Fire and rescue teams need to see inside a damaged building before they send people in. They need a tracked disaster response robot with flippers, driven by radio. It climbs stairs, crosses broken concrete, and carries cameras, a range scanner and a small instrument of the team's own. When it bellies on rubble it must lift itself, with that instrument aboard, on its flippers alone. Two people carry it from a van. The work is indoors, in dust and grit. Anyone beside the robot must be able to stop its drives by hand.

The teams' chargers and spare supplies are 24 V. Their instruments screw down with M5 on a 40 mm grid.

The maker is a small special-machine firm with its own machining, fabrication and assembly. Around it are the usual suppliers of castings, mouldings, sheet work, plastics, printing, extrusions, gears, heat treatment, coating and electronics.

| Target | Limit |
|---|---|
| Volume | 10 a year |
| Build cost | at most 30,000 euros each |
| Width, for narrow passages | at most 650 mm |
| Length in the van, flippers upright | at most 850 mm |
| Height without instrument | at most 750 mm |
| Mass without instrument | 40 kg |
| Instrument | 5 kg on top |
| Stairs | 40 degrees, 200 mm risers |
| Speed on the level | at least 0.45 m/s |
| Running time | 4 h at a mean of 120 W |
| Peak torque to withstand | 80 Nm at a flipper, 28 Nm at a track drive |

The designer's answer:

## What stairs and rubble ask

Parts sum to about 32 kg for hull, pods, battery and frame, 4 × 1.8 kg for flippers, and 4 × 1.7 kg for axles with their wheels. That is 46 kg, over the 40 kg target. I size the drives for the heavier robot with its instrument: 51 kg, or 500 N.

- **Climbing at 40°:** 500 N × sin 40° / 2 = 161 N a side. At the belt's 86 mm pitch radius this is 13.8 Nm.
- **Turning on the spot, friction 0.7:** 500 × 0.7 × 0.499 / 4 = 44 Nm. Over the 276 mm between tracks this is 158 N a side, or 13.6 Nm.
- **Lifting itself:** the flipper's arm is 317 mm, or 315 mm level when its tip touches the floor. Four flippers need 500 × 0.315 / 4 = 39 Nm each, and two need 79 Nm each.

Stair edges lie 200 / sin 40° = 311 mm apart. The support length must cover several of them.

## Where the flippers and their motors go

| Choice | Taken | Loses, and why |
|---|---|---|
| Flippers | four, giving 1,128 mm of support and always three stair edges | front pair only: 814 mm, sometimes two edges, and no level lift |
| Flipper place | outboard, on the pulley axes | inboard: they would sweep the space of hull and frame |
| Flipper motors | in the pods, beside each pivot | in the hull: a torque tube cannot pass pulleys that are keyed to the axle inside it |
| Flipper belts | driven by the track axles | own motors: four more drives, with cables across joints |
| Tracks | bought T10 belts with welded lugs | moulded tracks: the mould falls on ten robots a year |

The van's length limits the wheelbase. At 499 mm, with 54-tooth pulleys, the belts measure 689 mm overall. This leaves room for the rear camera. A 154-tooth belt is 2 mm longer than the way round the pulleys, so it goes on slack. A roller under the upper run then tightens it.

Each pod has a 78 mm gap for a 75 mm belt. The outboard flippers bring the width to 555 mm.

## One axle through a turning flipper

A hollow stub axle is screwed to the pod side. The 20 mm track axle turns inside it on needles, and the flipper's gear turns round it on two 6808 bearings. The axle goes on to the flipper's belt wheel, so a side's three belts run together. All motors stay on the hull structure and no cable crosses a joint.

## Driving the tracks

A 150 W, 3,000 rpm motor gives 0.48 Nm. A 26:1 gearhead and a 20:40 spur pair make 52:1. At 78% efficiency this gives 0.48 × 52 × 0.78 = 19 Nm, against the 13.8 Nm of the stairs; sliding on their runners under 500 N × cos 40° / 2 = 192 N, the belts use up the rest at a friction of about 0.3. At 11 A it gives about 29 Nm.

The speed is 3,000 / 52 = 58 rpm, or 0.52 m/s. At 28 Nm the 20 mm axle sees 16T/πd³ = 18 MPa in torsion, away from its keyways.

## Lifting, holding and surviving a fall

A spur or planetary drive would hold the robot's weight only by its brake. I use a one-start worm with a 5.2° lead angle. It holds by itself at a friction of 0.15, whose angle is 8.5°. Vibration can lower friction, so each motor also has a brake.

The ratio is 14 × 25 × 68/17 = 1,400. The worm wastes much of the power: from rest, 0.128 Nm × 1,400 × 0.27 = 48 Nm. This lifts the robot on four evenly loaded flippers. Two need almost the whole 80 Nm peak.

A fall could break a train that cannot run back. Disc springs therefore press the worm wheel on a cone with 3.3 kN. With friction 0.1, a mean radius of 15.5 mm and a half angle of 11.3°, it slips at 26 Nm, or about 100 Nm at the flipper.

The angle sensor sits on the output side of this clutch. Its 18:72 pair turns a magnet once per flipper turn, so the angle survives both a slip and a restart.

## Materials and processes for ten robots

Cost rules out moulds and dies for our own pieces. Flat plates joined by bars and spacers also need no welding fixture.

| Pieces | Material | Process and what it asks |
|---|---|---|
| Hull and pod sides, deck, flipper plates | 6061-T6 | laser-cut flat; only seats, countersinks and threads are machined |
| Floor, skirts, electronics box | 5052-H32 | laser-cut; all but the box's flat sides are bent, at one-thickness inner radii |
| Main pulleys | 6061-T6 | turned blank, milled grooves and windows |
| Worm housings, track gear cases | 6061-T6 | milled from block; bores reached from open faces |
| Track axles, small gears | 42CrMo4 | turned, milled or hobbed; hardened where they run |
| Flipper gears | 7075-T6 | turned, hobbed, hard anodised; a third of steel's weight |
| Flipper and tip wheels | acetal | turned and milled |
| Gear covers, sensor bracket, mast, flipper runners | PA12 | powder-printed; bosses and ribs need no tool |
| Equipment frame | 6063-T6 | sawn slotted profile, with tapped cores or cross holes |

Belts, gearmotors, worm sets, bearings and electronic units are bought.

## Instrument deck, mast and battery

The electronics box stands inside the frame, under the instrument deck. The deck is a 2 mm plate on rails 140 mm apart; 50 N in its middle bends it about 0.3 mm, holes ignored. The mast uses part of the height that is left. It is nylon, so the antenna behind it radiates through.

A 24 V, 20 Ah pack holds 480 Wh, which is 4.0 h at 120 W. It slides out forwards after four thumb screws. Peak current is 2 × 11 A for the tracks, 4 × 6.5 A for the flippers and 5 A for the rest: 53 A, behind a 60 A fuse.

The pack charges at 29.4 V, which a 24 V supply can't reach. The charging lead that goes with the robot therefore needs a bought converter for lithium-ion packs, which isn't in the model yet. It must give 29.4 V and at most 5 A, and end the charge by itself. At 90% efficiency it draws 29.4 × 5 / 0.9 / 24 = 6.8 A, and an empty pack takes a little over 20 / 5 = 4 h.

The stop button opens three relays. Two cut the motor drivers' supply. The third removes their torque enable and applies the brakes. Leads pass the hull sides, the deck and the electronics box in split grommets.

## Building it and reaching into it

1. Fit axles, track drives and spacers to the hull sides, then join these with the cross bars, floor and end plate.
2. Fit the inner pulley halves, the belts and the outer halves. Slide on the pod sides with their flipper drives, then close the gear covers.
3. Add flippers and their belts.
4. Fit deck, electronics and frame. The box sides and battery go in last.

A pin joint opens the main belt without stripping the pod. A flipper belt needs the outer plate, the outer wheel flange and the tip wheel off. The clutch is reset through a plug in the gear cover.

## Check against the brief

| Target | Verdict |
|---|---|
| 10 a year | met; no piece of ours needs a mould or die |
| 30,000 euros | not costed; the parts list must be priced before release. Flat plates, sawn profile, printed covers and bought belts serve it |
| Width 650 mm | met: 555 mm over the screws |
| Van length 850 mm | met: 762 mm, rear camera to front belts |
| Height 750 mm | met: 664 mm |
| Mass 40 kg | missed: about 46 kg, to be weighed. Before release it must lose 6 kg, or the buyer must accept 23 kg for each carrier. It is still to be worked out which plates, pulleys, wheels and belts can be lighter and yet bear the peak torques |
| Instrument, 5 kg | to be tested on rubble |
| M5 on a 40 mm grid | met: 33 clearance holes, for nuts from below; three lie under the mast's foot |
| Stairs | to be tested; 13.8 Nm of the rated 19 Nm leaves 5 Nm for belt friction. If that takes more, the gear ratio must rise; grip and balance are open |
| 0.45 m/s | met: 0.52 m/s at rated motor speed |
| 4 h at 120 W | to be tested; 4.0 h leaves no reserve for ageing, so the pack must hold more than 20 Ah |
| 80 and 28 Nm | to be tested; about 570 MPa is estimated on the flipper gear's flanks, and 640 MPa when the clutch slips. Either hard-anodised 7075 is shown to bear that, or the gear must be steel. The track drive's keys and teeth need sums too |
| Self-lift | to be tested; 39 Nm of the rated 48 Nm on four flippers under an even load, marginal on two |
| 24 V supply | partly met: the robot runs on a 24 V pack, but this charges at 29.4 V. A converter in the charging lead is to make that from 24 V; the teams' chargers and plugs are still to be matched to it and its 6.8 A |
| Stop by hand | to be tested; the one button is at the right rear, and from either side a hand reaches it only across a track and a flipper. Each side therefore needs a button above the flippers' reach |
| Dust and grit | to be tested; gears are enclosed, belts run open, and the electronics box has open vents that need filters |
| Broken concrete | to be tested |
| Radio, cameras, scanner | fitted; radio range indoors is to be tested |

On stairs the rearmost edge can lie 311 mm inside the flipper tips. A centre of gravity midway between the axles must then lie less than about 300 mm above the line of the stair edges. Its true place, which also sets the flippers' shares in a lift, is still to be worked out.

Some weak spots stay open. The robot is not rainproof; the buyer is still to be asked whether it must be. The belly clears flat ground by 36 mm, but the hull sides by only 15 mm and the skirts' edges by 14 mm. If these catch on rubble, they must be raised. Front and rear flippers can strike each other when both fold inwards. On each side the controller must therefore let only one at a time swing inwards past the vertical, up or down, as the angle sensors show it; the model doesn't have this lock yet. The flipper that swings inwards reaches 371 mm from its pivot, and the other's belt 95 mm from its own, which leaves 499 - 371 - 95 = 33 mm. The model below doesn't have the lighter robot yet: it still shows the one of about 46 kg.

design.py (build123d, millimetres) builds the pieces and their assembly, and ends with product, the parts list, where each made piece names the folder of its shop programs. Its other words: bodies: what moves as one, the first standing still; joins: how the copies of a body hold; joints: a tree, each at 0 in the pose drawn; couples: gears, screws, belts and cables; rolls: how it runs on the floor; cables: drawn only; order: each copy with the way it comes from, and how far; show: about six seconds of the product at work; along: threaded on before the wire is fixed; carries: the load of its use; yearly: how many are made in a year; spec: the ratings, loads, sizes and flows of such a product; drives: what moves each axis; tools: tool points with their payload. Part 1 of 4:

FILE: design.py
"""Tracked survey robot with four flippers: two track pods on a central hull, an equipment frame on its deck."""

import math
from functools import cache

from build123d import *


# The hull's frame has x forward, y to the left and z up, with its origin midway between the four pivots.
# A size named ..._U is a distance from the centre plane. A turned piece is a list of (diameter, length);
# a cone has its second diameter behind these.


def polar(radius, angle, centre=(0, 0)):
    return (centre[0] + radius * math.cos(math.radians(angle)), centre[1] + radius * math.sin(math.radians(angle)))


def ring(radius, count, first=0):
    return [polar(radius, first + 360 * k / count) for k in range(count)]


def corners(x, y, centre=(0, 0)):
    return [(centre[0] + i * x, centre[1] + j * y) for i in (-1, 1) for j in (-1, 1)]


def shifted(points, by):
    return [(x + by[0], y + by[1]) for x, y in points]


def span(steps):
    return sum(step[1] for step in steps)


# Threads and fits
THREAD_PITCH = {3: 0.5, 4: 0.7, 5: 0.8, 6: 1, 8: 1.25}
CLEAR = {3: 3.4, 4: 4.5, 5: 5.5, 6: 6.6, 8: 9}  # ISO 273
COUNTERBORE = {3: 6, 4: 8, 5: 10}
CLINCH_HOLE = {3: 4.2, 4: 5.4}
INSERTS = {3: (4, 4), 4: (5, 8)}  # hole, length
WASHER_T, WIDE_WASHER_T, THICK_WASHER_T = {3: 0.5, 4: 0.8, 8: 1.6}, {5: 1.2, 8: 2}, 3
TAPPING_PILOT = (2.8, 13)  # diameter and depth for a 3.5 screw in nylon
LEAD_IN = 0.4
SLIP = 0.01  # off a journal
PILOT, MILLED_PILOT = 0.04, 0.08  # off a spigot
KEY_PLAY = 0.02  # on a keyway
BEARINGS = {6001: (12, 28, 8), 6200: (10, 30, 9), 6808: (40, 52, 7), 6903: (17, 30, 7), 6904: (20, 37, 9), 6905: (25, 42, 9)}
SEATS = {number: outside - 0.01 for number, (_, outside, _) in BEARINGS.items()}  # M7, for outer rings
TIP_RING_SEAT = BEARINGS[6001][1] - 0.09  # in acetal
NEEDLE, IDLER_NEEDLE = (20, 26, 16), (20, 26, 12)  # HK2016, HK2012
CIRCLIPS = {12: (11.5, 2.1, 3.3, 1), 20: (19, 2.6, 4, 1.2), 37: (39, 3.6, 5.4, 1.5)}  # DIN 471, 472: groove, back, lug, thickness
CLIP_FREE_BORE = 11  # of the 12 mm one, which grips the floor of its groove
SPIRAL_RING = (37.5, 44, 1.7)  # for a DIN 471 groove in 40 mm; it has no lugs, and is wound in
KEYWAYS = {12: (4, 2.5, 7.8), 17: (5, 3, 10.8), 20: (6, 3.5, 12.8)}  # DIN 6885: width, depth in the shaft, floor in the hub
GROMMET_HOLE = 25
PANEL_HOLE, PANEL_NOTCH = 22.5, (3.2, 13)  # IEC 60947, for 22 mm switches; the notch's width and reach

# Main sizes
WHEELBASE = 499  # a main belt of 154 teeth is 2 mm longer than the way round both pulleys
SIDE_R = 80  # the round ends of hull sides and pod sides
HULL_U, HULL_SIDE_T = 95, 4
POD_GAP, POD_SIDE_T = 78, 5
POD_IN_U = HULL_U + HULL_SIDE_T
POD_U = POD_IN_U + POD_GAP
POD_FACE_U = POD_U + POD_SIDE_T
TRACK_U = POD_IN_U + POD_GAP / 2
FLIPPER_U, FLIPPER_GAP, FLIPPER_T = 242.5, 49, 4
FLIPPER_LENGTH = 317.3  # what a belt of 105 teeth gives

# T10 belts (DIN 7721) with a rubber back and welded lugs
BELT_PITCH, PITCH_LINE, BELT_BACK = 10, 0.925, 4
BELT_TOOTH, LUG = (5.3, 3.5, 2.5), (22, 14, 6)  # root, tip, height
PULLEY_TEETH, TIP_TEETH = 54, 28
PULLEY_R, TIP_R = (teeth * BELT_PITCH / math.tau - PITCH_LINE for teeth in (PULLEY_TEETH, TIP_TEETH))
GROOVE_MOUTH, GROOVE_FLANK = 6.3, 20
GROOVE_R = 2.1  # a round floor
MAIN_BELT_W, MAIN_LUGS = 75, 31
GUIDE_W, GUIDE_H = 12, 7.5  # the main belt's guide rib
FLIPPER_BELT_W, FLIPPER_LUGS = 35, 21

TOOTH_ANGLE = 360 / PULLEY_TEETH
RIGHT_LIFT = 1.5
LEFT_LIFT = RIGHT_LIFT + TOOTH_ANGLE / 2
REAR_LAG = (BELT_PITCH - WHEELBASE % BELT_PITCH) / BELT_PITCH * TOOTH_ANGLE  # the belt's lower run is short of whole teeth
REAR_LIFT = -RIGHT_LIFT - 4.5 * TOOTH_ANGLE + REAR_LAG
AXLE_TURN = {"front": RIGHT_LIFT + TOOTH_ANGLE / 4, "rear": RIGHT_LIFT + TOOTH_ANGLE / 4 - REAR_LAG}
NOSE_DOWN, HULL_HEIGHT = 8.67, 132.7

# Hull: six cross bars between two sides, closed by deck, floor, end plate and battery hatch; its tail lies inside the belts
HULL_Z, FLOOR_Z, BAR = 70, -56, 12
DECK_T, FLOOR_T, END_T, SKIN_W = 3, 3, 2, 2 * HULL_U - 0.4
DECK_Z, BELLY_Z = HULL_Z + DECK_T, FLOOR_Z - FLOOR_T
BAR_X = (-299, 10, 182)
TOP_BAR_Z, LOW_BAR_Z, SILL_Z = HULL_Z - BAR / 2, FLOOR_Z + BAR / 2, -27
BAR_ENDS = [*((x, TOP_BAR_Z) for x in BAR_X), *((x, LOW_BAR_Z) for x in BAR_X[:2]), (BAR_X[2] - FLOOR_T, SILL_Z)]
BAR_DECK_Y, BAR_END_Y = 60, 40
HULL_REAR, HULL_FRONT = BAR_X[0] - BAR / 2, BAR_X[-1] + BAR / 2
TAIL_R = 8  # round the upper rear bar
SKIN_SCREWS = [(x, y) for x in BAR_X for y in (-BAR_DECK_Y, BAR_DECK_Y)]
END_SCREWS, HATCH_SCREWS = ([(y, z) for y in (-BAR_END_Y, BAR_END_Y) for z in (low, TOP_BAR_Z)] for low in (LOW_BAR_Z, SILL_Z))
NOSE_SLOPE, NOSE_Z = 30, -38  # the floor's nose is a skid
HATCH_W, HATCH_FOOT_Z = 160, -35  # it passes between the ends of the front axles
FLOOR_RIB, FLOOR_RELIEF = (-255, 125, -77), (3, 7)  # from x, to x, lower edge; length and depth of the notch at its ends
SIDE_GROMMET = (-10, 0)
DECK_GROMMETS = [(-150, -62), (-150, 62)]
CHARGE_AT = (0, 10)  # y and z on the end plate

# Inside the pods
SPACER_SEAT = 10  # bored in both plates, which the spigots keep in line
SPACER_SPIGOT = (SPACER_SEAT - PILOT, 3.7)
POD_SPACER = [SPACER_SPIGOT, (16, POD_GAP), SPACER_SPIGOT]
POD_SPACERS = corners(159, 40)
RUNNER = (400, 20, 8)  # length, height, thickness
RUNNER_X, RUNNER_Z = (-165, -55, 55, 165), 70
FLOOR_SCREWS = [(x, -RUNNER_Z) for x in (-225, -110, 0, 110)]
RIB_HOLES = FLOOR_SCREWS + [(x, -RUNNER_Z) for x in RUNNER_X[:-1]]  # the floor's ribs clear the tips of the runners' screws
RUNNER_FACE = PULLEY_R - BELT_TOOTH[2]

# Axles and their bearings
AXLE_U = POD_IN_U - 1  # the shoulder that the locating bearing sits against
AXLE_OUT = [(24.5, 13), (20 - SLIP, 112), (17 - SLIP, 47.7)]
FRONT_AXLE = [(20 - SLIP, 8.7), *AXLE_OUT]
REAR_AXLE = [(20 - SLIP, 31), *AXLE_OUT]
AXLE_KEYS = [(20, 23, 18), (20, 57, 18), (17, 144, 28)]  # seat, middle, length
GEAR_KEY, GEAR_KEYWAY = (20, -20, 16), (20, -22, 26)  # a square-ended key; its keyway runs out at the end
AXLE_GROOVE, GEAR_GROOVE = ((CIRCLIPS[20][0], start, 1.3) for start in (67, -29.3))  # root, start, width
AXLE_THREAD = 16
CAP_U, CAP_SEAT, CAP_T, CASE_SEAT = HULL_U - 9, 44, 3, 87
CAP = [(46, 6), (106, CAP_T - 1, 110), (110, 1), (CAP_SEAT - PILOT, 5)]
REAR_CAP = [CAP[0], (CASE_SEAT - PILOT, CAP_T), CAP[-1]]  # its rim centres the track gear case
CAP_BORE = [(SEATS[6904], 12), (32, 2)]
CAP_GROOVE = (CIRCLIPS[37][0], 1.4, 1.6)
CAP_SCREWS = {"front": ring(47, 4, 45), "rear": ring(35, 4, 45)}
STUB_SEAT = 46
STUB = [(72, 8), (STUB_SEAT - PILOT, 5), (43, 3), (40 - SLIP, 33)]
STUB_BORE = [(32, 29), (23, 4), (NEEDLE[1] - 0.04, NEEDLE[2])]  # R6, for a drawn cup in light alloy
STUB_GROOVE = (SPIRAL_RING[0], 43, 1.85)
STUB_SCREWS = ring(30, 6, 30)
STUB_U = POD_U - STUB[0][1]
NEEDLE_U = STUB_U + span(STUB_BORE[:-1])

# Main pulleys
PULLEY_W, PULLEY_WEB, PULLEY_RIM_R = 20, 3, 79
PULLEY_HUB_D, PULLEY_BORE = 32, 20
PULLEY_HOLES, PULLEY_HOLE_D = ring(52, 6, 30), 46
SLEEVE, SLEEVE_BORE = [(26, 14)], [(20.1, 14)]

# Spur gears
MODULE, BACKLASH = 2, 0.12
PINION_TEETH, TRACK_TEETH = 20, 40
FLIPPER_PINION_TEETH, IDLER_TEETH, FLIPPER_TEETH = 17, 24, 68
PINION = [(MODULE * (PINION_TEETH + 2), 13), (22, 8)]
PINION_BORE, PINION_KEY = [(12, span(PINION))], 20
TRACK_GEAR = [(MODULE * (TRACK_TEETH + 2), 10), (32, 6)]
TRACK_GEAR_BORE = [(20, span(TRACK_GEAR))]
TRACK_GEAR_WEB, TRACK_GEAR_HOLES, TRACK_GEAR_HOLE_D = (64, 3), ring(24, 6, 30), 14  # across, thickness
GEAR_SPACER, GEAR_SPACER_BORE = [(25, 3)], [(20.1, 3)]  # reaches through the circlip to the inner ring
IDLER_X = -MODULE * (FLIPPER_TEETH + IDLER_TEETH) / 2
LOBE_X = IDLER_X - MODULE * (IDLER_TEETH + FLIPPER_PINION_TEETH) / 2
GEAR_U, GEAR_W = POD_FACE_U + 3, 12
HEXAGON, HEXAGON_PLAY = 14, 0.06  # across the flats of the flipper pinion's bore, and off the shaft
FLIPPER_PINION = [(25 - SLIP, 16.5), (MODULE * (FLIPPER_PINION_TEETH + 2), GEAR_W + 1)]
FLIPPER_PINION_BORE = [(HEXAGON, 24.5), (18, 5)]
IDLER = [(MODULE * (IDLER_TEETH + 2), GEAR_W)]
IDLER_BORE = [(IDLER_NEEDLE[1] - 0.02, GEAR_W)]  # N6, for a drawn cup in steel
IDLER_SEAT, HUB_SEAT = 12, 55
IDLER_PIN = [(IDLER_SEAT - SLIP, 4.7), (32, 2.8), (IDLER_NEEDLE[0] - SLIP, 15.2)]
IDLER_GROOVE = (CIRCLIPS[20][0], 19.8, 1.3)
FLIPPER_GEAR = [(MODULE * (FLIPPER_TEETH + 2), GEAR_W), (75, 17), (HUB_SEAT - PILOT, 3.5)]
FLIPPER_GEAR_BORE = [(SEATS[6808], 7), (49, 13), (SEATS[6808], 12.5)]
FLIPPER_GEAR_WEB, FLIPPER_GEAR_HOLES, FLIPPER_GEAR_HOLE_D = (120, 4), ring(49, 12), 18
HUB_SCREW_R, DOWEL_DEPTH, DOWEL_HOLE = 32.5, 8, 4.1
HUB_SCREWS, HUB_DOWEL = ring(HUB_SCREW_R, 6, 30), (HUB_SCREW_R, 0)

# Gearmotors: gearhead, motor, brake and encoder as (diameter, length); pilot; tapped holes and their size; ratio
TRACK_DRIVE = dict(stack=((52, 65), (60, 40), (45, 20), (22, 10)), pilot=(32, 3), holes=ring(21, 4, 45), screw=4, ratio=26)
FLIPPER_DRIVE = dict(stack=((32, 33), (43, 27), (28, 18), (26, 10)), pilot=(18, 1.5), holes=ring(13, 4), screw=3, ratio=14)
GEARHEAD_SHOULDER = 5

# Track gear case, packed with grease and shut by the hull side: x runs from the axle to the motor
MOTOR_AT = (MODULE * (TRACK_TEETH + PINION_TEETH) / 2, 0)
MOTOR_ANGLE = {"right": 36, "left": -24}  # above the level
CASE_U, CASE_WALL, CASE_EAR, CASE_FILLET = 63.5, 2.5, 4.5, 6
CASE_ROOMS, CASE_FLOOR, CASE_RECESS = [((0, 0), CASE_SEAT), (MOTOR_AT, 53)], 4.5, (80, 2.5)  # centre and diameter; diameter and depth
CASE_SCREWS = [(44, -26.5), (44, 26.5), polar(49, 135), polar(49, -135)]

# Worm box with slip clutch, measured from the wheel's axis at the pod side's inner face
WORM_MODULE, WORM_TEETH, WORM_R, WORM_WHEEL_W = 2, 25, 11, 16
WORM_Y, WORM_Z, WORM_FROM = -(WORM_R + WORM_MODULE * WORM_TEETH / 2), -23, -38
WORM_LEAD = math.pi * WORM_MODULE
WORM = [(10, 9), (15, 15), (2 * (WORM_R + WORM_MODULE), 28), (15, 6), (10, 9)]
HOUSING_X, HOUSING_END, HOUSING_H, HOUSING_R, HOUSING_FACE = 36, 33, 41, 31, (46, 36)
HOUSING_SPIGOT, HOUSING_ROOM, HOUSING_SHOULDER, SHOULDER_BORE, RING_RELIEF = 48, 56, 4, 37, 24
HOUSING_FLOOR = HOUSING_SHOULDER - BEARINGS[6905][2]
HOUSING_SCREWS = [(0, 33), (-12, -54), (12, -54)]
FLANGE_T, FLANGE_SINK, FLANGE_SCREWS = 10, 6, corners(20, 14)
LID_T, LID_SPIGOT_H = 5, 5
LID_Z = -HOUSING_H - LID_T
CONE_D, CONE_TAPER = 34, 1 / 2.5
WHEEL_SHAFT = [(4.97, 4), (12 - SLIP, 10.5), (16, 6), (CONE_D, 1), (CONE_D, 14.5, CONE_D - 14.5 * CONE_TAPER), (16, 30)]
WHEEL_SHAFT_Z = WORM_Z - WORM_WHEEL_W / 2 - span(WHEEL_SHAFT[:4])
WHEEL_SHAFT_GROOVE, HEXAGON_LENGTH = (CIRCLIPS[12][0], 5.4, 1.1), 24.5
WORM_WHEEL_BORE = [(CONE_D, WORM_WHEEL_W, CONE_D - WORM_WHEEL_W * CONE_TAPER)]
WORM_PLAY = 0.2
DISC_SPRING, DISC_COUNT, SPRING_H = (31.5, 16.3, 1.75), 3, 6  # DIN 2093 A 31.5, in series: 7.35 high when free, 3.3 kN at 6

# Angle sensor on the worm lid: its wheel turns once as the flipper does
ANGLE_MODULE, ANGLE_BACKLASH, ANGLE_PINION_TEETH = 0.5, 0.05, 18
ANGLE_TEETH = ANGLE_PINION_TEETH * FLIPPER_TEETH // FLIPPER_PINION_TEETH
ANGLE_AT = (0, -ANGLE_MODULE * (ANGLE_PINION_TEETH + ANGLE_TEETH) / 2)
ANGLE_PINION, ANGLE_PINION_BORE = [(ANGLE_MODULE * (ANGLE_PINION_TEETH + 2), 4)], [(5, 4)]
ANGLE_SEAT = (8, 7.5)  # diameter, depth
ANGLE_WHEEL = [(10, 2), (ANGLE_MODULE * (ANGLE_TEETH + 2), 3), (12, 2.8), (ANGLE_SEAT[0] - 0.06, 6.5)]
ANGLE_WHEEL_Z = LID_Z - 0.2 - span(ANGLE_WHEEL[:3])
MAGNET, MAGNET_SEAT = (6, 2.5), (5.8, 2.5)  # diameter, depth
ANGLE_COVER_H, ANGLE_COVER_SCREW, ANGLE_WINDOW = 10.5, (0, 20), 20
ANGLE_ROOMS = [((0, 0), 24, 7.5), (ANGLE_AT, 39, 6.3)]  # centre, diameter, depth

# Gear cover
COVER_R, LOBE_R, COVER_H, COVER_WALL, COVER_BOSS, PLUG_D = 80, 40, 21, 2.5, 4, 10
COVER_SCREWS = [polar(COVER_R - 4.5, angle) for angle in (-110, 0, 110)] + [polar(LOBE_R - 4.5, angle, (LOBE_X, 0)) for angle in (-120, 120)]
SEAL, SEAL_SQUEEZE = (75, 85, 5), 0.3

# Main belt tensioner: from here its travel gives 1.6 mm of slack, or takes up 3.9 mm of belt
SLIDER = (20, 88, 8)  # width, height, thickness
SLIDER_FOOT, SLIDER_DOWN, SLIDER_UP = 12, 12, 16
SLIDER_CLAMPS, ROLLER_AT = [(0, 28), (0, 67)], (0, 89.3)
SLIDER_NUT = (SLIDER[0], 53, 6)  # width, height, thickness; it bridges the notch of the roller's pin
TENSION_BLOCK = (44, 30, 16)  # width, height, thickness
BLOCK_SCREWS, BLOCK_SINK, BLOCK_JACK_Z = [(-13, -15), (13, -15)], 4.5, 5
ROLLER, ROLLER_BORE, ROLLER_GROOVE = [(31, 50)], [(10, 50)], (19, 18, 14)
ROLLER_PIN, ROLLER_PIN_GROOVE = [(16, 18.8), (9.9, 53.5)], (8, 69.2, 1.05)  # for DIN 6799 8

# Skirt: s runs down its slope from the bend
SKIRT_T, SKIRT_SLOPE, SKIRT_Z = 2, 30, -37
SKIRT_TAB = (35, 73, 20)  # from x, to x, height
SKIRT_SCREWS = [(-54, -25), (54, -25)]
SKIRT_EDGE = [(73, 5), (100, 18), (155, 32), (155, 44)]  # x, s
SKIRT_NOTCH = (8, 15)  # width and s, for the key of the jack screw
STRIP = (304, 14, 6)  # length, width, thickness
STRIP_S, STRIP_X = 39, range(-140, 141, 35)

# Flipper: x runs from the pivot to the tip, y up
PLATE_R, PLATE_TIP, KNEE, KNEE_R = 34, 315, (70, -52), 15
INNER_PLATE_R = 40  # room for the hub screws
FLIPPER_SPACER = [(10, FLIPPER_GAP)]
FLIPPER_SPACERS = corners(83.5, 26.5, (180.5, 0))
JACK_WINDOW = (224, 307, 24)  # from x, to x, width
TIP_SLOT, TIP_TRAVEL = (20, 12.2), 3
JACK_X, JACK_Z, JACK_LENGTH = 296, 2, 35
JACK_BLOCK = (16, 23.8, 6)  # length, width, height
JACK_EAR = (46, 2.2)  # span, thickness
JACK_SCREWS = [(0, -17), (0, 17)]
PIVOT_HOLE = 34
PIVOT_CAP = [(PIVOT_HOLE - PILOT, 7), (38, 3)]
PIVOT_CAP_BORE = [(SEATS[6903], 7), (26, 3)]
WHEEL_W, WHEEL_WEB, WHEEL_RIM_R, WHEEL_BORE = 36, 5, 67, 30
WHEEL_SCREWS = ring(72, 12)
WHEEL_FLANGE = (180, 124, 2)  # outside, inside, thickness
WHEEL_SCALLOPS, SCALLOP_D = ring(63.5, 12, 15), 30
DRIVE_SCREWS, DRIVE_HOLE = ring(33, 6, 30), 5.2
DRIVE_HUB = [(30, 11), (80, 6), (WHEEL_BORE - PILOT, 23), (25.4, 1)]
DRIVE_HUB_BORE = [(17, span(DRIVE_HUB))]
TIP_FLANGE_R, TIP_FLANGE_T = 46.5, 2
TIP_HALF_W = WHEEL_W / 2 + TIP_FLANGE_T
TIP_BORE, TIP_SCREW_R, TIP_SINK = 24, 19.5, 3.5
TIP_POCKET = (24, 36, 17)  # inner radius, outer radius, depth
TIP_SCALLOPS, TIP_SCALLOP_D = ring(25, 4, 45), 16  # in the hub, between its screws
TIP_AXLE = [(12 - SLIP, 16), (16, 24), (12 - SLIP, 16)]
RING_H = FLIPPER_GAP / 2 - TIP_HALF_W
RING, RING_BORE = [(16, RING_H)], [(12.1, RING_H)]
SKID_X, SKID_T, TRUSS_T, TRUSS_W, TRUSS_EYE = (72, 270), 5, 4, 28, 16

# Frame of 20 mm slot-6 profile
PROFILE, PROFILE_CORE, PROFILE_THREAD = 20, 4.2, 17
SLOT = [(3, 10), (3, 8.2), (5.5, 8.2), (5.5, 6.5), (3, 4)]
FRAME_Y, REAR_POST_X, MID_POST_X, COLUMN_X = 80, -343, -203, 100
BAY_Z, BAY_RAIL_Z, COLUMN_Z, RAIL_Z = 228, 112, 246, 355
FRAME_PLATE_T, TOP_T = 3, 2
FRAME_REAR, FRAME_FRONT = REAR_POST_X - PROFILE, COLUMN_X + PROFILE
FRONT_POST_X, COLUMN_Y = COLUMN_X + PROFILE / 2, FRAME_Y - PROFILE / 2
TOP_Z = RAIL_Z + PROFILE
BAY_POSTS = [(x, y) for x in (REAR_POST_X, MID_POST_X) for y in (-FRAME_Y, FRAME_Y)]
TOP_SCREWS = [(x, y) for x in (REAR_POST_X, FRONT_POST_X) for y in (-FRAME_Y, FRAME_Y)]
COLUMN_CORES = corners(PROFILE / 2, PROFILE / 2)
COLUMN_SCREWS = [(COLUMN_X + x, side * COLUMN_Y + y) for side in (-1, 1) for x, y in COLUMN_CORES]
FOOT, FOOT_PLAY = (46, 65), 0.4  # width, height
FOOT_SCREW = (PROFILE / 2, 45)  # x and z on its inner side
COLUMN_CAP = (52, 46, -5)  # length, width, x of its middle
HEAD_ROOM = 3.5  # in the top of a post or column
CABLE_POST = [(14, 46), (20, 4)]
BRACKET, BRACKET_HOLE = (20, 17, 3), 12  # leg, width, thickness
BAY_NUTS = [at for s in (-1, 1) for at in ((REAR_POST_X, s * (FRAME_Y - PROFILE / 2 - BRACKET_HOLE)),
                                           (MID_POST_X - PROFILE / 2 - BRACKET_HOLE, s * FRAME_Y))]
PAYLOAD_GRID = [(x, y) for x in range(-320, 81, 40) for y in (-40, 0, 40)]
TOP_GROMMETS = [(-260, -20), (-140, -20)]

# Mast with antenna and overview camera; it is of nylon, which the antenna radiates through
MAST_X, MAST_Z, MAST_R, MAST_T = -187, 484, 25, 4
MAST, MAST_FOOT = (200, 170), (120, 43, 5)  # width, then height or length and thickness
MAST_RIB, MAST_RIB_Y = (36, 16, 4), (-58, -28, 0, 28, 58)  # length, height, thickness
MAST_RAIL_X, MAST_SCREW_Y = -215, 45
CROSS_RAIL_X = (FRAME_REAR + PROFILE / 2, MAST_RAIL_X)
ANTENNA_STUDS, ANTENNA_T = corners(50, 50), 22
ANTENNA_SOCKET, ANTENNA_NECK, ANTENNA_BOSS = (-20, -68), 10, 2
CAMERA, LENS, CAMERA_SCREWS = (28, 28, 30), (16, 12), (8, 22)
HOOD, HOOD_EARS = (56, 42, 95), (78, 24, 5)  # width, height, length
HOOD_SCREWS, HOOD_HOLE_Z = [(-34, 0), (34, 0)], 20
HOOD_CAMERA_Z = HOOD[2] - CAMERA[2] - LENS[1]
COIL_AT, COIL_Y, COIL_R, COIL_PITCH, COIL_TURNS = (-205, 292), -50, 56, 6, 2

# Electronics box, with router and USB hub on its lid
BOX_X, BOX_Y, BOX_Z = (-188, 76), 90, 195
BOX_T, BOX_FLANGE, BOX_GAP = 1, 16, 1
BOX_SEAM_Z, BOX_SEAM = 180, 0.5  # between the lid and the sides, which come off by themselves
BOX_END = (2 * (BOX_Y - BOX_T), BOX_Z - DECK_Z - 2 * BOX_T - 0.2, 3)  # width, height, relief at the lower corners
BOX_SCREW_Z, BOX_FOOT_Y, BOX_SCREW_IN = (110, 168, 186), (-70, 70), 10
BOX_SCREW_X = (BOX_X[0] + BOX_SCREW_IN, BOX_X[1] - BOX_SCREW_IN)
BOX_FEET = [(x, y) for x in BOX_SCREW_X for y in BOX_FOOT_Y]
BOX_SIDE_SCREWS, BOX_LID_SCREWS = ([(x, z) for x in BOX_SCREW_X for z in heights] for heights in (BOX_SCREW_Z[:2], BOX_SCREW_Z[2:]))
BOX_GROMMET_Z, BOX_TOP_GROMMET = 150, (25, 30)
BOX_VENT, BOX_VENTS = (44, 4), [(y, z) for y in (-50, 50) for z in range(40, 101, 12)]
UNIT_FLANGE, SOCKET_DEPTH = 3, 8
ROUTER, ROUTER_AT, ROUTER_SCREWS = (110, 80, 34), (-80, -25), [(-61, 0), (61, 0)]
ROUTER_PORTS = [(x, -20) for x in (-36, -12, 12, 36)]
USB_HUB, USB_HUB_AT, USB_HUB_SCREWS = (78, 66, 48), (28, -41), [(0, -39), (0, 39)]
USB_HUB_PORTS = [(x, 10) for x in (-20, 0, 20)]
LID_NUTS = shifted(ROUTER_SCREWS, ROUTER_AT) + shifted(USB_HUB_SCREWS, USB_HUB_AT)

# Electrics in the box and in the hull
COMPUTER, COMPUTER_AT, COMPUTER_SCREWS = (110, 96, 42), (-59, 0), corners(61, 38)
COMPUTER_PORTS, COMPUTER_PORT_Z = [(0, y) for y in (-35, -15, 15, 35)], 22
COMPUTER_Z = DECK_Z + WASHER_T[3]  # clear of the track driver's screws
CONVERTER, CONVERTER_SCREWS, CONVERTER_PORT_X = (74, 30, 24), corners(42.5, 10.5), 26
CONVERTER_AT = (-37.5, 120)  # x and z, inside the right side of the box
PLUG_LENGTH = 40
DRIVER, DRIVER_X, DRIVER_SCREWS = (90, 62, 20), -88, corners(41, 27)
DRIVER_ROW = 36
BATTERY, BATTERY_Z = (150, 136, 75), (SILL_Z + TOP_BAR_Z) / 2  # it slides out ahead between two cross bars, clear of the floor
PAD, PAD_SQUEEZE = (120, 50, 3), 1
BATTERY_BACK = HULL_FRONT - PAD[2] + PAD_SQUEEZE - BATTERY[0]
RAIL, RAIL_PLAY, RAIL_LIP = (110, 35, 2.5), 0.3, 6  # of a battery guide: length, reach from the hull side, wall
RAIL_SCREWS, RAIL_WINDOW = corners(38, 22, (RAIL[0] / 2, 0)), 22  # the window clears a pod spacer's washer
DOCK, DOCK_NOSE, DOCK_Z = (64, 30), (52, 16, 10), 38  # the battery's socket: width, height; and length, of what enters the pack
DOCK_GAP = BATTERY_BACK - BAR_X[1] - BAR / 2
CONTACT_D, CONTACT_REACH, CONTACT_Y = 4, DOCK_NOSE[2] + 6, (-22, -8, 8, 22)  # plus, minus, and the two of the charger

# Circuit boards
BOARD_T, BOARD_HOLE, STANDOFF_H = 1.6, 3.2, 20
ANGLE_BOARD, ANGLE_SCREWS, ANGLE_PLUG = (54, 24), [(-23, 0), (23, 0)], (0, 7)
ANGLE_COVER_SCREWS = [*shifted(ANGLE_SCREWS, ANGLE_AT), ANGLE_COVER_SCREW]
POWER_BOARD, POWER_BOARD_X, POWER_SCREWS = (130, 120), -70, [*corners(60, 55), (-60, -2), (36, -4)]
FUSE_PEG, FUSE_PEG_D = (56, 30), 2.4
TERMINAL_H = 10  # of the two screw terminals
POWER_PLUGS = {
    "battery": (-48, 14), "switch": (-48, -18), "tracks": (41, 21), "left": (42, 9), "right": (42, -18), "brakes": (38, -34),
    "converter": (26, -43), "stop": (10, -43), "computer": (12.5, 16),
}

# Switches and rear camera
PRINT_WALL = 2
SWITCH_BOX, SWITCH_BOX_X, SWITCH_BOX_SCREWS = (75, 172, 86), -292.5, corners(32, 80) + [(-32, -25), (-32, 25)]
STOP_AT, SWITCH_DEPTH = (-303, -64), 42
SHELF, SHELF_BACK = (63, 30, 7), (33, 7)  # length, width, thickness; height, thickness
SHELF_Z, SHELF_SCREW_Z, SHELF_CAMERA_X = 193, 21, -22
SHELF_KEY = (1.5, 5.6, 14)  # in the post's slot

# White sensor bracket: its origin is on the deck, under its back
SENSOR_X, SENSOR_WALL = 124, 3
SENSOR_BODY = (56, 90, 127)  # length, width, height
SENSOR_CHEEK = [(50, 0), (130, 0), (130, 24), (152, 24), (148, 39), (80, 78), (50, 86)]
SENSOR_HEAD, SENSOR_HEAD_R = (27, 143), 27
SENSOR_NECK = (22, 37)  # half axes of the blend between head and tower, at its foot
SENSOR_TRAY_Z, SENSOR_TRAY_T, SENSOR_LIP = 28, 4, (3, 10)  # the lip's thickness and height
SENSOR_SCREWS = corners(18, 37, (26, 0))
SENSOR_CAMERA_X, SENSOR_SEAT_T, SENSOR_DUCT_Z = 11, 7, 22
SCANNER_X, SCANNER_W, SCANNER_SCREWS = 112, 60, [(-20, -20), (20, 20)]

# Split grommets that grip each cable in a hole of its own: the sheet's thickness, and x, y and diameter of each hole
POD_LEADS, POD_LEAD_R = ((4, 45), (3, 95), (3, 135), (3, 0)), 6.5  # diameter, angle
GROMMETS = {
    "Side grommet": (HULL_SIDE_T, [(*polar(way * POD_LEAD_R, -angle), d) for way in (1, -1) for d, angle in POD_LEADS]),
    "Power grommet": (DECK_T, [(5, 3, 7), (-4, 4, 7), (-4, -6, 4), (4, -6, 4)]),
    "Signal grommet": (DECK_T, [(-4, 3, 5), (3, -3, 4)]),
    "Rear grommet": (BOX_T, [(4.5, 4, 7), (-4.5, 4, 7), (-4, -6, 4), (4, -6, 3)]),
    "Front grommet": (BOX_T, [(-3, 0, 4), (3, 0, 4)]),
    "Lid grommet": (BOX_T, [(5, 0, 4), (-3, -4, 5), (0, 6, 4)]),
    "Antenna grommet": (TOP_T, [(0, 0, 5)]),
    "Camera grommet": (TOP_T, [(0, 0, 4)]),
}


def at_both_ends(points):
    """Points round one pivot of a pod, and their like round the other."""
    return [(way * (WHEELBASE / 2 + x), way * y) for way in (1, -1) for x, y in points]


# ---- Features that many pieces share

STANDING = (Align.CENTER, Align.CENTER, Align.MIN)
HANGING = (Align.CENTER, Align.CENTER, Align.MAX)
CENTRE = [(0, 0)]


def top(z):
    return Plane.XY.offset(z)


def under(z):
    """A face that looks down; y runs the other way on it."""
    return Plane((0, 0, z), (1, 0, 0), (0, 0, -1))


def turned_over(points):
    return [(x, -y) for x, y in points]


def drill(face, points, d, depth):
    with Locations(face), Locations(*points):
        Cylinder(d / 2, depth, align=HANGING, mode=Mode.SUBTRACT)


def tap(face, points, d, depth):
    """A blind thread, with its core hole three pitches deeper."""
    drill(face, points, d, depth)
    drill(face, points, round(d - THREAD_PITCH[d], 1), depth + 3 * THREAD_PITCH[d])


def sink(face, points, d, mouth):
    with Locations(face), Locations(*points):
        Cone(d / 2, mouth / 2, (mouth - d) / 2, align=HANGING, mode=Mode.SUBTRACT)


def countersink(face, points, d, depth):
    """For an ISO 10642 screw."""
    drill(face, points, CLEAR[d], depth)
    sink(face, points, CLEAR[d], 2.24 * d)


def bore(face, points, d, depth):
    drill(face, points, d, depth)
    sink(face, points, d, d + 2 * LEAD_IN)


def panel_hole(face, at, depth):
    """Its notch keeps a switch or socket from turning."""
    drill(face, [at], PANEL_HOLE, depth)
    with Locations(face), Locations(at):
        Box(*PANEL_NOTCH, depth, align=(Align.CENTER, Align.MIN, Align.MAX), mode=Mode.SUBTRACT)


def contour(steps, way=1):
    """(radius, z) along a stepped outside (way 1) or bore (way -1), with a lead-in on each standing edge."""
    points, z = [], 0
    for k, (d, length, *cone) in enumerate(steps):
        r = d / 2
        if cone:
            points, z = points + [(r, z), (cone[0] / 2, z + length)], z + length
            continue
        before = k == 0 or len(steps[k - 1]) == 2 and way * (d - steps[k - 1][0]) > 4 * LEAD_IN
        after = k == len(steps) - 1 or way * (d - steps[k + 1][0]) > 4 * LEAD_IN
        points += [(r - way * LEAD_IN, z), (r, z + LEAD_IN)] if before else [(r, z)]
        z += length
        points += [(r, z - LEAD_IN), (r - way * LEAD_IN, z)] if after else [(r, z)]
    return list(dict.fromkeys(points))


def section(points):
    """A half section about the z axis, from (radius, z) points."""
    with BuildSketch(Plane.XZ) as sketch:
        Polygon(*points, align=None)
    return sketch.sketch


def stepped(outside, inside=None):
    back = contour(inside, -1) if inside else [(0, 0), (0, span(outside))]
    return section(contour(outside) + back[::-1])


def groove(root, start, width, mouth):
    inner, outer = sorted((root / 2, mouth / 2))
    revolve(section([(inner, start), (outer, start), (outer, start + width), (inner, start + width)]), Axis.Z, mode=Mode.SUBTRACT)


def hub_keyway(d, length):
    width, _, floor = KEYWAYS[d]
    Box(floor, width + KEY_PLAY, length, align=(Align.MIN, Align.CENTER, Align.MIN), mode=Mode.SUBTRACT)


def key_seat(d, middle):
    """The floor of a shaft's keyway: its x lies along the shaft."""
    return Plane((d / 2 - KEYWAYS[d][1], 0, middle), (0, 0, 1), (1, 0, 0))


def shaft_keyway(d, middle, length):
    with BuildSketch(key_seat(d, middle)) as slot:
        SlotOverall(length + KEY_PLAY, KEYWAYS[d][0] + KEY_PLAY)
    extrude(slot.sketch, d, mode=Mode.SUBTRACT)


def taut_normals(circles):
    """The outward direction of each straight round (centre, radius) circles that are listed anticlockwise."""
    return [math.degrees(math.atan2(q[1] - p[1], q[0] - p[0]) - math.acos((r - s) / math.dist(p, q)))
            for (p, r), (q, s) in zip(circles, circles[1:] + circles[:1])]


def wrap(circles, by):
    """The taut line round such circles, at a distance from them."""
    angles, grown = [180, *taut_normals(circles), 180], [(p, r + by) for p, r in circles + circles[:1]]
    with BuildLine() as line:
        for k, (p, r) in enumerate(grown):
            if k:
                Line(polar(grown[k - 1][1], angles[k], grown[k - 1][0]), polar(r, angles[k], p))
            CenterArc(p, r, angles[k], (angles[k + 1] - angles[k]) % 360)
    return Wire(line.edges())


def round_circles(circles):
    """The taut outline round such circles."""
    normals = taut_normals(circles)
    with BuildSketch() as sketch:
        with BuildLine():
            for k, (p, r) in enumerate(circles):
                q, s = circles[(k + 1) % len(circles)]
                if r:
                    CenterArc(p, r, normals[k - 1], (normals[k] - normals[k - 1]) % 360)
                Line(polar(r, normals[k], p), polar(s, normals[k], q))
        make_face()
    return sketch.sketch


def tooth_gaps(teeth, module=MODULE, backlash=BACKLASH):
    """The gaps of a 20 degree involute gear that has a tooth on +x."""
    pitch, angle = module * teeth / 2, math.radians(20)
    base, root, tip = pitch * math.cos(angle), pitch - 1.25 * module, pitch + 1.2 * module

    def half_gap(r):
        roll = math.acos(min(base / r, 1))
        return math.degrees((math.pi * module / 2 + backlash) / (2 * pitch) - math.tan(angle) + angle + math.tan(roll) - roll)

    foot = max(base, root)
    radii = [foot, 0.6 * foot + 0.4 * tip, tip]
    with BuildSketch() as gap:
        with BuildLine():
            for way in (-1, 1):
                ThreePointArc(*(polar(r, way * half_gap(r)) for r in radii))
                if foot > root:
                    Line(polar(root, way * half_gap(foot)), polar(foot, way * half_gap(foot)))
            Line(polar(root, -half_gap(foot)), polar(root, half_gap(foot)))
            Line(polar(tip, -half_gap(tip)), polar(tip, half_gap(tip)))
        make_face()
    with BuildSketch() as gaps:
        with PolarLocations(0, teeth, 180 / teeth):
            add(gap.sketch)
    return gaps.sketch


def groove_centre(radius):
    """How far from the axis the centre of a belt groove's round floor lies."""
    flank = math.radians(GROOVE_FLANK)
    return radius - (GROOVE_MOUTH / 2 - GROOVE_R / math.cos(flank)) / math.tan(flank)


def toothed(radius, teeth):
    """A T10 pulley's outline, with a groove on +x."""
    centre = (groove_centre(radius), 0)
    roots = [polar(GROOVE_R, way * (90 + GROOVE_FLANK), centre) for way in (-1, 1)]
    mouths = [polar(5, way * GROOVE_FLANK, root) for way, root in zip((-1, 1), roots)]
    with BuildSketch() as gap:
        with BuildLine():
            ThreePointArc(roots[0], polar(GROOVE_R, 180, centre), roots[1])
            Polyline(roots[1], mouths[1], mouths[0], roots[0])
        make_face()
    with BuildSketch() as outline:
        Circle(radius)
        with PolarLocations(0, teeth):
            add(gap.sketch, mode=Mode.SUBTRACT)
    return outline.sketch


def folded(plane, points, t):
    """The section of a sheet that is bent, at an inner radius of one thickness, along its middle line."""
    with BuildSketch(plane) as sketch:
        with BuildLine():
            FilletPolyline(*points, radius=1.5 * t)
        trace(line_width=t)
    return sketch.sketch


def dish(web, gear):
    """Thins a gear to a web, between its rim and its hub."""
    (across, t), (_, width), (hub, _) = web, *gear[:2]
    groove(hub, t, width - t, across)


def rounded(length, width, radius, centre=(0, 0)):
    with BuildSketch() as sketch:
        with Locations(centre):
            RectangleRounded(length, width, radius)
    return sketch.sketch


def slotted(cells):
    """The section of a slot-6 profile, one or two cells square."""
    side = cells * PROFILE
    with BuildSketch() as slot:
        Polygon(*SLOT, *((-x, y) for x, y in SLOT[::-1]), align=None)
    with BuildSketch() as sketch:
        RectangleRounded(side, side, 1.5)
        with PolarLocations(0, 4), Locations((0, (side - PROFILE) / 2)), GridLocations(PROFILE, 0, cells, 1):
            add(slot.sketch, mode=Mode.SUBTRACT)
        with GridLocations(PROFILE, PROFILE, cells, cells):
            Circle(PROFILE_CORE / 2, mode=Mode.SUBTRACT)
        if cells > 1:
            RectangleRounded(26, 11, 3, mode=Mode.SUBTRACT)
            RectangleRounded(11, 26, 3, mode=Mode.SUBTRACT)
    return sketch.sketch


# ---- Hull and pods


def case_screws(side):
    """In the hull's x and z."""
    return [polar(math.hypot(x, y), MOTOR_ANGLE[side] + math.degrees(math.atan2(y, x)), (-WHEELBASE / 2, 0)) for x, y in CASE_SCREWS]


def hull_side(side):
    """Side wall of the hull and inner plate of a pod, with the pod's face up; y runs up on the right one and down on the left."""
    front, rear, face = (WHEELBASE / 2, 0), (-WHEELBASE / 2, 0), top(HULL_SIDE_T)
    sided = turned_over if side == "left" else list
    with BuildPart() as plate:
        with BuildSketch():
            SlotCenterToCenter(WHEELBASE, 2 * SIDE_R)
            add(round_circles([(rear, SIDE_R), (sided(BAR_ENDS)[0], TAIL_R)]))
        extrude(amount=HULL_SIDE_T)
        drill(face, [front, rear], CAP_SEAT, HULL_SIDE_T)
        drill(face, POD_SPACERS, SPACER_SEAT, HULL_SIDE_T)
        countersink(face, sided(BAR_ENDS + case_screws(side)), 4, HULL_SIDE_T)
        drill(face, shifted(CAP_SCREWS["front"], front) + shifted(CAP_SCREWS["rear"], rear), 4, HULL_SIDE_T)
        drill(face, sided([(x, -RUNNER_Z) for x in RUNNER_X] + FLOOR_SCREWS + shifted(RAIL_SCREWS, (BATTERY_BACK, BATTERY_Z))), 4, HULL_SIDE_T)
        drill(face, shifted(DRIVER_SCREWS, (DRIVER_X, 0)), 3, HULL_SIDE_T)
        drill(face, [SIDE_GROMMET], GROMMET_HOLE, HULL_SIDE_T)
    return plate.part


@cache
def make_hull_side():
    return hull_side("right")


@cache
def make_left_hull_side():
    return hull_side("left")


@cache
def make_pod_side():
    """Outer plate of a pod; it carries both stub axles and both flipper drives."""
    face = top(POD_SIDE_T)
    with BuildPart() as side:
        with BuildSketch():
            SlotCenterToCenter(WHEELBASE, 2 * SIDE_R)
            for (x, y), width in zip([*SLIDER_CLAMPS, ROLLER_AT], (CLEAR[5], CLEAR[5], ROLLER_PIN[0][0] + 0.4)):
                with Locations((x, y + (SLIDER_UP - SLIDER_DOWN) / 2)):
                    SlotCenterToCenter(SLIDER_UP + SLIDER_DOWN, width, rotation=90, mode=Mode.SUBTRACT)
        extrude(amount=POD_SIDE_T)
        drill(face, at_both_ends(CENTRE), STUB_SEAT, POD_SIDE_T)
        drill(face, at_both_ends([(IDLER_X, 0)]), IDLER_SEAT, POD_SIDE_T)
        drill(face, at_both_ends([(LOBE_X, 0)]), HOUSING_SPIGOT, POD_SIDE_T)
        countersink(face, at_both_ends(STUB_SCREWS), 5, POD_SIDE_T)
        drill(face, POD_SPACERS, SPACER_SEAT, POD_SIDE_T)
        countersink(face, at_both_ends(shifted(HOUSING_SCREWS, (LOBE_X, 0))), 4, POD_SIDE_T)
        drill(face, at_both_ends(COVER_SCREWS) + BLOCK_SCREWS + SKIRT_SCREWS + [(x, -RUNNER_Z) for x in RUNNER_X], 4, POD_SIDE_T)
    return side.part


@cache
def make_cross_bar():
    with BuildPart() as bar:
        Box(BAR, 2 * HULL_U, BAR)
        for way in (-1, 1):
            tap(Plane((0, way * HULL_U, 0), z_dir=(0, way, 0)), CENTRE, 4, 10)
        drill(top(BAR / 2), [(0, -BAR_DECK_Y), (0, BAR_DECK_Y)], 4, BAR)
        drill(Plane.YZ.offset(BAR / 2), [(-BAR_END_Y, 0), (BAR_END_Y, 0)], 4, BAR)
    return bar.part


@cache
def make_deck():
    rear, front, face = REAR_POST_X - PROFILE / 2, HULL_FRONT + END_T, top(DECK_T)
    with BuildPart() as deck:
        extrude(rounded(front - rear, SKIN_W, 2, ((front + rear) / 2, 0)), DECK_T)
        drill(face, SKIN_SCREWS + shifted(SENSOR_SCREWS, (SENSOR_X, 0)), CLEAR[4], DECK_T)
        drill(face, BAY_POSTS + COLUMN_SCREWS, CLEAR[5], DECK_T)
        drill(face, BOX_FEET, 3, DECK_T)
        drill(face, shifted(DRIVER_SCREWS, (DRIVER_X, 0)) + shifted(COMPUTER_SCREWS, COMPUTER_AT), 3, DECK_T)
        drill(face, DECK_GROMMETS, GROMMET_HOLE, DECK_T)
    return deck.part


def floor_line():
    """The middle line of the floor's sheet in x and z: belly, skid, and the lip before the sill."""
    z, lip = FLOOR_Z - FLOOR_T / 2, HULL_FRONT - FLOOR_T / 2
    return [(HULL_REAR, z), (lip - (NOSE_Z - z) / math.tan(math.radians(NOSE_SLOPE)), z), (lip, NOSE_Z), (lip, SILL_Z + BAR / 2)]


@cache
def make_floor():
    """A channel that bears on three cross bars. Its ribs are screwed to the hull sides, so no head stands under the belly."""
    (start, end, edge), (notch, deep), y, z = FLOOR_RIB, FLOOR_RELIEF, HULL_U - FLOOR_T / 2, FLOOR_Z - FLOOR_T / 2
    with BuildPart() as floor:
        extrude(folded(Plane.XZ, floor_line(), FLOOR_T), SKIN_W / 2, both=True)
        with Locations(*corners(0, HULL_U, ((start + end) / 2, 0))[:2]), Locations((0, 0, z)):
            Box(end - start + 2 * notch, 2 * deep, FLOOR_T, mode=Mode.SUBTRACT)
        extrude(folded(Plane.YZ.offset(start), [(-y, edge), (-y, z), (y, z), (y, edge)], FLOOR_T), end - start, dir=(1, 0, 0))
        drill(Plane.XZ.offset(HULL_U), RIB_HOLES, CLEAR[4], 2 * HULL_U)
        drill(Plane.YZ.offset(HULL_FRONT), HATCH_SCREWS[::2], CLEAR[4], FLOOR_T)
        drill(top(FLOOR_Z), shifted(POWER_SCREWS, (POWER_BOARD_X, 0)), CLINCH_HOLE[3], FLOOR_T)
    return floor.part


@cache
def make_battery_hatch():
    """The hull's front wall, on four thumb screws. Behind the battery, the fuses stand in a row at the power board's front edge."""
    with BuildPart() as hatch:
        extrude(rounded(HATCH_W, HULL_Z - HATCH_FOOT_Z, 2, (0, (HULL_Z + HATCH_FOOT_Z) / 2)), END_T)
        drill(top(END_T), HATCH_SCREWS, CLEAR[4], END_T)
    return hatch.part


@cache
def make_battery_guide():
    """A channel on the hull side, with a stop at x = 0 and a flared mouth; the pack's two long edges slide in it. Its jamb shuts
    the hull beside the hatch."""
    (length, reach, wall), front = RAIL, HULL_FRONT - BATTERY_BACK
    half, side = BATTERY[2] / 2 + RAIL_PLAY, HULL_U - BATTERY[1] / 2 - RAIL_PLAY
    with BuildPart() as guide:
        with Locations((-wall, 0)):
            Box(length + wall, 2 * (half + wall), reach, align=(Align.MIN, Align.CENTER, Align.MIN))
        with Locations((0, 0, side)):
            Box(length, 2 * half, reach, align=(Align.MIN, Align.CENTER, Align.MIN), mode=Mode.SUBTRACT)
        mouth = guide.faces().sort_by(Axis.X)[-1].edges().filter_by(lambda edge: abs(edge.center().Y) <= half and edge.center().Z > 1)
        chamfer(mouth, 1.5)
        with Locations((length / 2, 0, wall)), GridLocations(length / 2 - wall / 2, 0, 2, 1):
            Box(length / 2 - 2 * wall, 2 * half, side - 2 * wall, align=STANDING, mode=Mode.SUBTRACT)
            Box(length / 2 - 2 * wall, 2 * (half - RAIL_LIP), side, align=STANDING, mode=Mode.SUBTRACT)
        with BuildSketch(Plane.XZ):
            Polygon((length, 0), (front, 0), (front, side - 1.5), (front - wall, side), (front - wall, wall), (length, wall), align=None)
        extrude(amount=(TOP_BAR_Z - SILL_Z - BAR) / 2 - RAIL_PLAY, both=True)
        drill(top(wall), RAIL_SCREWS, CLEAR[4], wall)
        drill(top(wall), [(x - BATTERY_BACK, way * (z - BATTERY_Z)) for x, z in POD_SPACERS[-1:] for way in (-1, 1)], RAIL_WINDOW, wall)
    return guide.part


@cache
def make_end_plate():
    with BuildPart() as plate:
        extrude(rounded(SKIN_W, HULL_Z - BELLY_Z, 2, (0, (HULL_Z + BELLY_Z) / 2)), END_T)
        drill(top(END_T), END_SCREWS, CLEAR[4], END_T)
        panel_hole(top(END_T), CHARGE_AT, END_T)
    return plate.part


def spacer(steps, thread, depth):
    with BuildPart() as post:
        revolve(stepped(steps), Axis.Z)
        tap(top(span(steps)), CENTRE, thread, depth)
        tap(under(0), CENTRE, thread, depth)
    return post.part


@cache
def make_pod_spacer():
    return spacer(POD_SPACER, 6, 16)


@cache
def make_track_runner():
    """The belt's teeth slide on its lower edge, which rises at both ends. Three of its holes clear the floor's screws."""
    length, height, t = RUNNER
    with BuildPart() as runner:
        with BuildSketch() as outline:
            with Locations((0, RUNNER_Z - RUNNER_FACE + height / 2)):
                Rectangle(length, height)
            fillet(outline.vertices().group_by(Axis.Y)[0], 10)
        extrude(amount=t / 2, both=True)
        drill(top(t / 2), [(x, 0) for x in RUNNER_X] + shifted(FLOOR_SCREWS[1:], (0, RUNNER_Z)), CLEAR[4], t)
    return runner.part


def skirt_slope():
    """The middle plane of the skirt's slope, on the pod side's face: y runs up it."""
    lean = math.radians(SKIRT_SLOPE)
    return Plane((0, SKIRT_Z, SKIRT_T / 2), (1, 0, 0), (0, math.sin(lean), math.cos(lean)))


@cache
def make_skirt():
    """Sheds rubble from the lower run of the main belt."""
    slope, (inner, outer, height) = skirt_slope(), SKIRT_TAB
    knee = slope.from_local_coords((0, -SKIRT_EDGE[0][1]))
    with BuildPart() as skirt:
        with BuildSketch(slope):
            Polygon(*[(-x, -s) for x, s in SKIRT_EDGE], *[(x, -s) for x, s in SKIRT_EDGE[::-1]], align=None)
            SlotOverall(2 * SKIRT_NOTCH[1], SKIRT_NOTCH[0], rotation=90, mode=Mode.SUBTRACT)
        extrude(amount=SKIRT_T / 2, both=True)
        for x in (-outer, inner):
            line = [(SKIRT_Z + height, SKIRT_T / 2), (SKIRT_Z, SKIRT_T / 2), (knee.Y, knee.Z)]
            extrude(folded(Plane.YZ.offset(x), line, SKIRT_T), outer - inner, dir=(1, 0, 0))
        drill(top(SKIRT_T), SKIRT_SCREWS, CLEAR[4], SKIRT_T)
        drill(slope.offset(SKIRT_T / 2), [(x, -STRIP_S) for x in STRIP_X], CLEAR[3], SKIRT_T)
    return skirt.part


@cache
def make_edge_strip():
    with BuildPart() as strip:
        extrude(rounded(*STRIP[:2], 3, (0, -1)), STRIP[2])
        drill(top(STRIP[2]), [(x, 0) for x in STRIP_X], 3, STRIP[2])
    return strip.part

@cache
def make_tension_slider():
    """Carries the roller's pin; its two clamp screws guide it in the pod side's slots."""
    width, height, t = SLIDER
    with BuildPart() as slider:
        extrude(rounded(width, height, 3, (0, SLIDER_FOOT + height / 2)), t)
        drill(top(t), SLIDER_CLAMPS, CLEAR[5], t)
        countersink(top(t), [ROLLER_AT], 5, t)
    return slider.part


@cache
def make_slider_nut():
    """One nut for both clamp screws, behind the pod side, where no spanner reaches."""
    width, height, t = SLIDER_NUT
    with BuildPart() as plate:
        extrude(rounded(width, height, 3, (0, sum(y for _, y in SLIDER_CLAMPS) / 2)), t)
        drill(top(t), SLIDER_CLAMPS, 5, t)
    return plate.part


@cache
def make_tension_block():
    """Its set screw jacks the slider up."""
    width, height, t = TENSION_BLOCK
    with BuildPart() as block:
        extrude(rounded(width, height, 6, (0, -height / 2)), t)
        drill(top(t), BLOCK_SCREWS, CLEAR[4], t)
        drill(top(t), BLOCK_SCREWS, COUNTERBORE[4], BLOCK_SINK)
        drill(Plane((0, 0, BLOCK_JACK_Z), z_dir=(0, 1, 0)), CENTRE, 5, height)
    return block.part


@cache
def make_roller_pin():
    with BuildPart() as pin:
        revolve(stepped(ROLLER_PIN), Axis.Z)
        groove(*ROLLER_PIN_GROOVE, 10)
        tap(under(0), CENTRE, 5, 9)
    return pin.part


@cache
def make_roller():
    with BuildPart() as roller:
        revolve(stepped(ROLLER, ROLLER_BORE), Axis.Z)
        groove(*ROLLER_GROOVE, ROLLER[0][0])
    return roller.part


# ---- Track drive


def axle(steps, keys, grooves):
    """Keyways and grooves are measured from the inner face of the collar."""
    collar = steps[0][1]
    with BuildPart() as shaft:
        revolve(stepped(steps), Axis.Z)
        for root, start, width in grooves:
            groove(root, collar + start, width, 20)
        for d, middle, length in keys:
            shaft_keyway(d, collar + middle, length)
        tap(top(span(steps)), CENTRE, 8, AXLE_THREAD)
    return shaft.part


@cache
def make_front_axle():
    with BuildPart() as shaft:
        add(axle(FRONT_AXLE, AXLE_KEYS, [AXLE_GROOVE]))
        tap(under(0), CENTRE, 8, AXLE_THREAD)
    return shaft.part


@cache
def make_rear_axle():
    return axle(REAR_AXLE, [GEAR_KEYWAY, *AXLE_KEYS], [GEAR_GROOVE, AXLE_GROOVE])


def bearing_cap(steps, screws):
    with BuildPart() as cap:
        revolve(stepped(steps, CAP_BORE), Axis.Z)
        groove(*CAP_GROOVE, CAP_BORE[0][0] - 1)
        drill(top(span(steps)), screws, CLEAR[4], span(steps))
    return cap.part


@cache
def make_bearing_cap():
    return bearing_cap(CAP, CAP_SCREWS["front"])


@cache
def make_rear_bearing_cap():
    return bearing_cap(REAR_CAP, CAP_SCREWS["rear"])


@cache
def make_stub_axle():
    """The axle turns in it on needles, the flipper round it on balls."""
    with BuildPart() as stub:
        revolve(stepped(STUB, STUB_BORE), Axis.Z)
        groove(*STUB_GROOVE, 40)
        drill(top(STUB[0][1]), STUB_SCREWS, 5, STUB[0][1])
    return stub.part


@cache
def make_pulley_half():
    """Two stand back to back, with the belt's guide rib between them."""
    with BuildPart() as pulley:
        extrude(toothed(PULLEY_R, PULLEY_TEETH), PULLEY_W)
        with BuildSketch(top(PULLEY_WEB)):
            Circle(PULLEY_RIM_R)
            Circle(PULLEY_HUB_D / 2, mode=Mode.SUBTRACT)
        extrude(amount=PULLEY_W, mode=Mode.SUBTRACT)
        drill(top(PULLEY_WEB), PULLEY_HOLES, PULLEY_HOLE_D, PULLEY_WEB)
        bore(top(PULLEY_W), CENTRE, PULLEY_BORE, PULLEY_W)
        hub_keyway(PULLEY_BORE, PULLEY_W)
    return pulley.part


def bush(outside, inside):
    with BuildPart() as piece:
        revolve(stepped(outside, inside), Axis.Z)
    return piece.part


@cache
def make_pulley_sleeve():
    return bush(SLEEVE, SLEEVE_BORE)


@cache
def make_gear_spacer():
    return bush(GEAR_SPACER, GEAR_SPACER_BORE)


@cache
def make_track_gear():
    width = TRACK_GEAR[0][1]
    with BuildPart() as gear:
        revolve(stepped(TRACK_GEAR, TRACK_GEAR_BORE), Axis.Z)
        extrude(tooth_gaps(TRACK_TEETH), width, dir=(0, 0, 1), mode=Mode.SUBTRACT)
        dish(TRACK_GEAR_WEB, TRACK_GEAR)
        drill(top(width), TRACK_GEAR_HOLES, TRACK_GEAR_HOLE_D, width)
        hub_keyway(20, span(TRACK_GEAR))
    return gear.part


@cache
def make_pinion():
    with BuildPart() as gear:
        revolve(stepped(PINION, PINION_BORE), Axis.Z)
        extrude(tooth_gaps(PINION_TEETH), PINION[0][1], dir=(0, 0, 1), mode=Mode.SUBTRACT)
        hub_keyway(12, span(PINION))
    return gear.part


@cache
def make_track_gear_case():
    """The motor is screwed to its back, at z = 0; its rim lies on the hull side, round the bearing cap."""
    height, motor_face = HULL_U - CASE_U, top(CASE_FLOOR)
    with BuildPart() as case:
        with BuildSketch():
            for centre, r in [(centre, d / 2 + CASE_WALL) for centre, d in CASE_ROOMS] + [(screw, CASE_EAR) for screw in CASE_SCREWS]:
                with Locations(centre):
                    Circle(r + CASE_FILLET)
            offset(amount=-CASE_FILLET)
        extrude(amount=height)
        for centre, d in CASE_ROOMS:
            drill(top(height), [centre], d, height - CASE_FLOOR)
        drill(motor_face, CENTRE, *CASE_RECESS)
        drill(motor_face, [MOTOR_AT], TRACK_DRIVE["pilot"][0], height)
        countersink(motor_face, shifted(TRACK_DRIVE["holes"], MOTOR_AT), TRACK_DRIVE["screw"], height)
        tap(top(height), CASE_SCREWS, 4, 10)
    return case.part


# ---- Flipper drive


def housing_outline():
    low, high = WORM_Y - HOUSING_FACE[0] / 2, WORM_Y + HOUSING_FACE[0] / 2
    return round_circles([((HOUSING_END, low), 0), ((HOUSING_END, high), 0), ((0.5, 0), HOUSING_R), (HOUSING_SCREWS[0], 5),
                          ((-0.5, 0), HOUSING_R), ((-HOUSING_X, high), 0), ((-HOUSING_X, low), 0)])


def motor_face():
    """The face of the worm housing that the motor is on."""
    return Plane((-HOUSING_X, WORM_Y, WORM_Z), (0, 1, 0), (-1, 0, 0))


@cache
def make_worm_housing():
    """Packed with grease, between sealed bearings."""
    worm_depth = HOUSING_X + WORM_FROM + span(WORM)
    with BuildPart() as housing:
        extrude(housing_outline(), -HOUSING_H)
        Cylinder((HOUSING_SPIGOT - MILLED_PILOT) / 2, POD_SIDE_T, align=STANDING)
        chamfer(housing.edges().group_by(Axis.Z)[-1], LEAD_IN)
        bore(under(-HOUSING_H), CENTRE, HOUSING_ROOM, HOUSING_H + HOUSING_FLOOR)
        bore(under(HOUSING_FLOOR), CENTRE, SEATS[6905], HOUSING_SHOULDER - HOUSING_FLOOR)
        drill(top(POD_SIDE_T), CENTRE, SHOULDER_BORE, POD_SIDE_T)
        bore(motor_face(), CENTRE, SEATS[6200], worm_depth)
        drill(motor_face(), CENTRE, RING_RELIEF, worm_depth + 1)
        tap(motor_face(), FLANGE_SCREWS, 3, 7)
        tap(top(0), HOUSING_SCREWS, 4, 8)
        tap(under(-HOUSING_H), turned_over(HOUSING_SCREWS), 4, 8)
    return housing.part
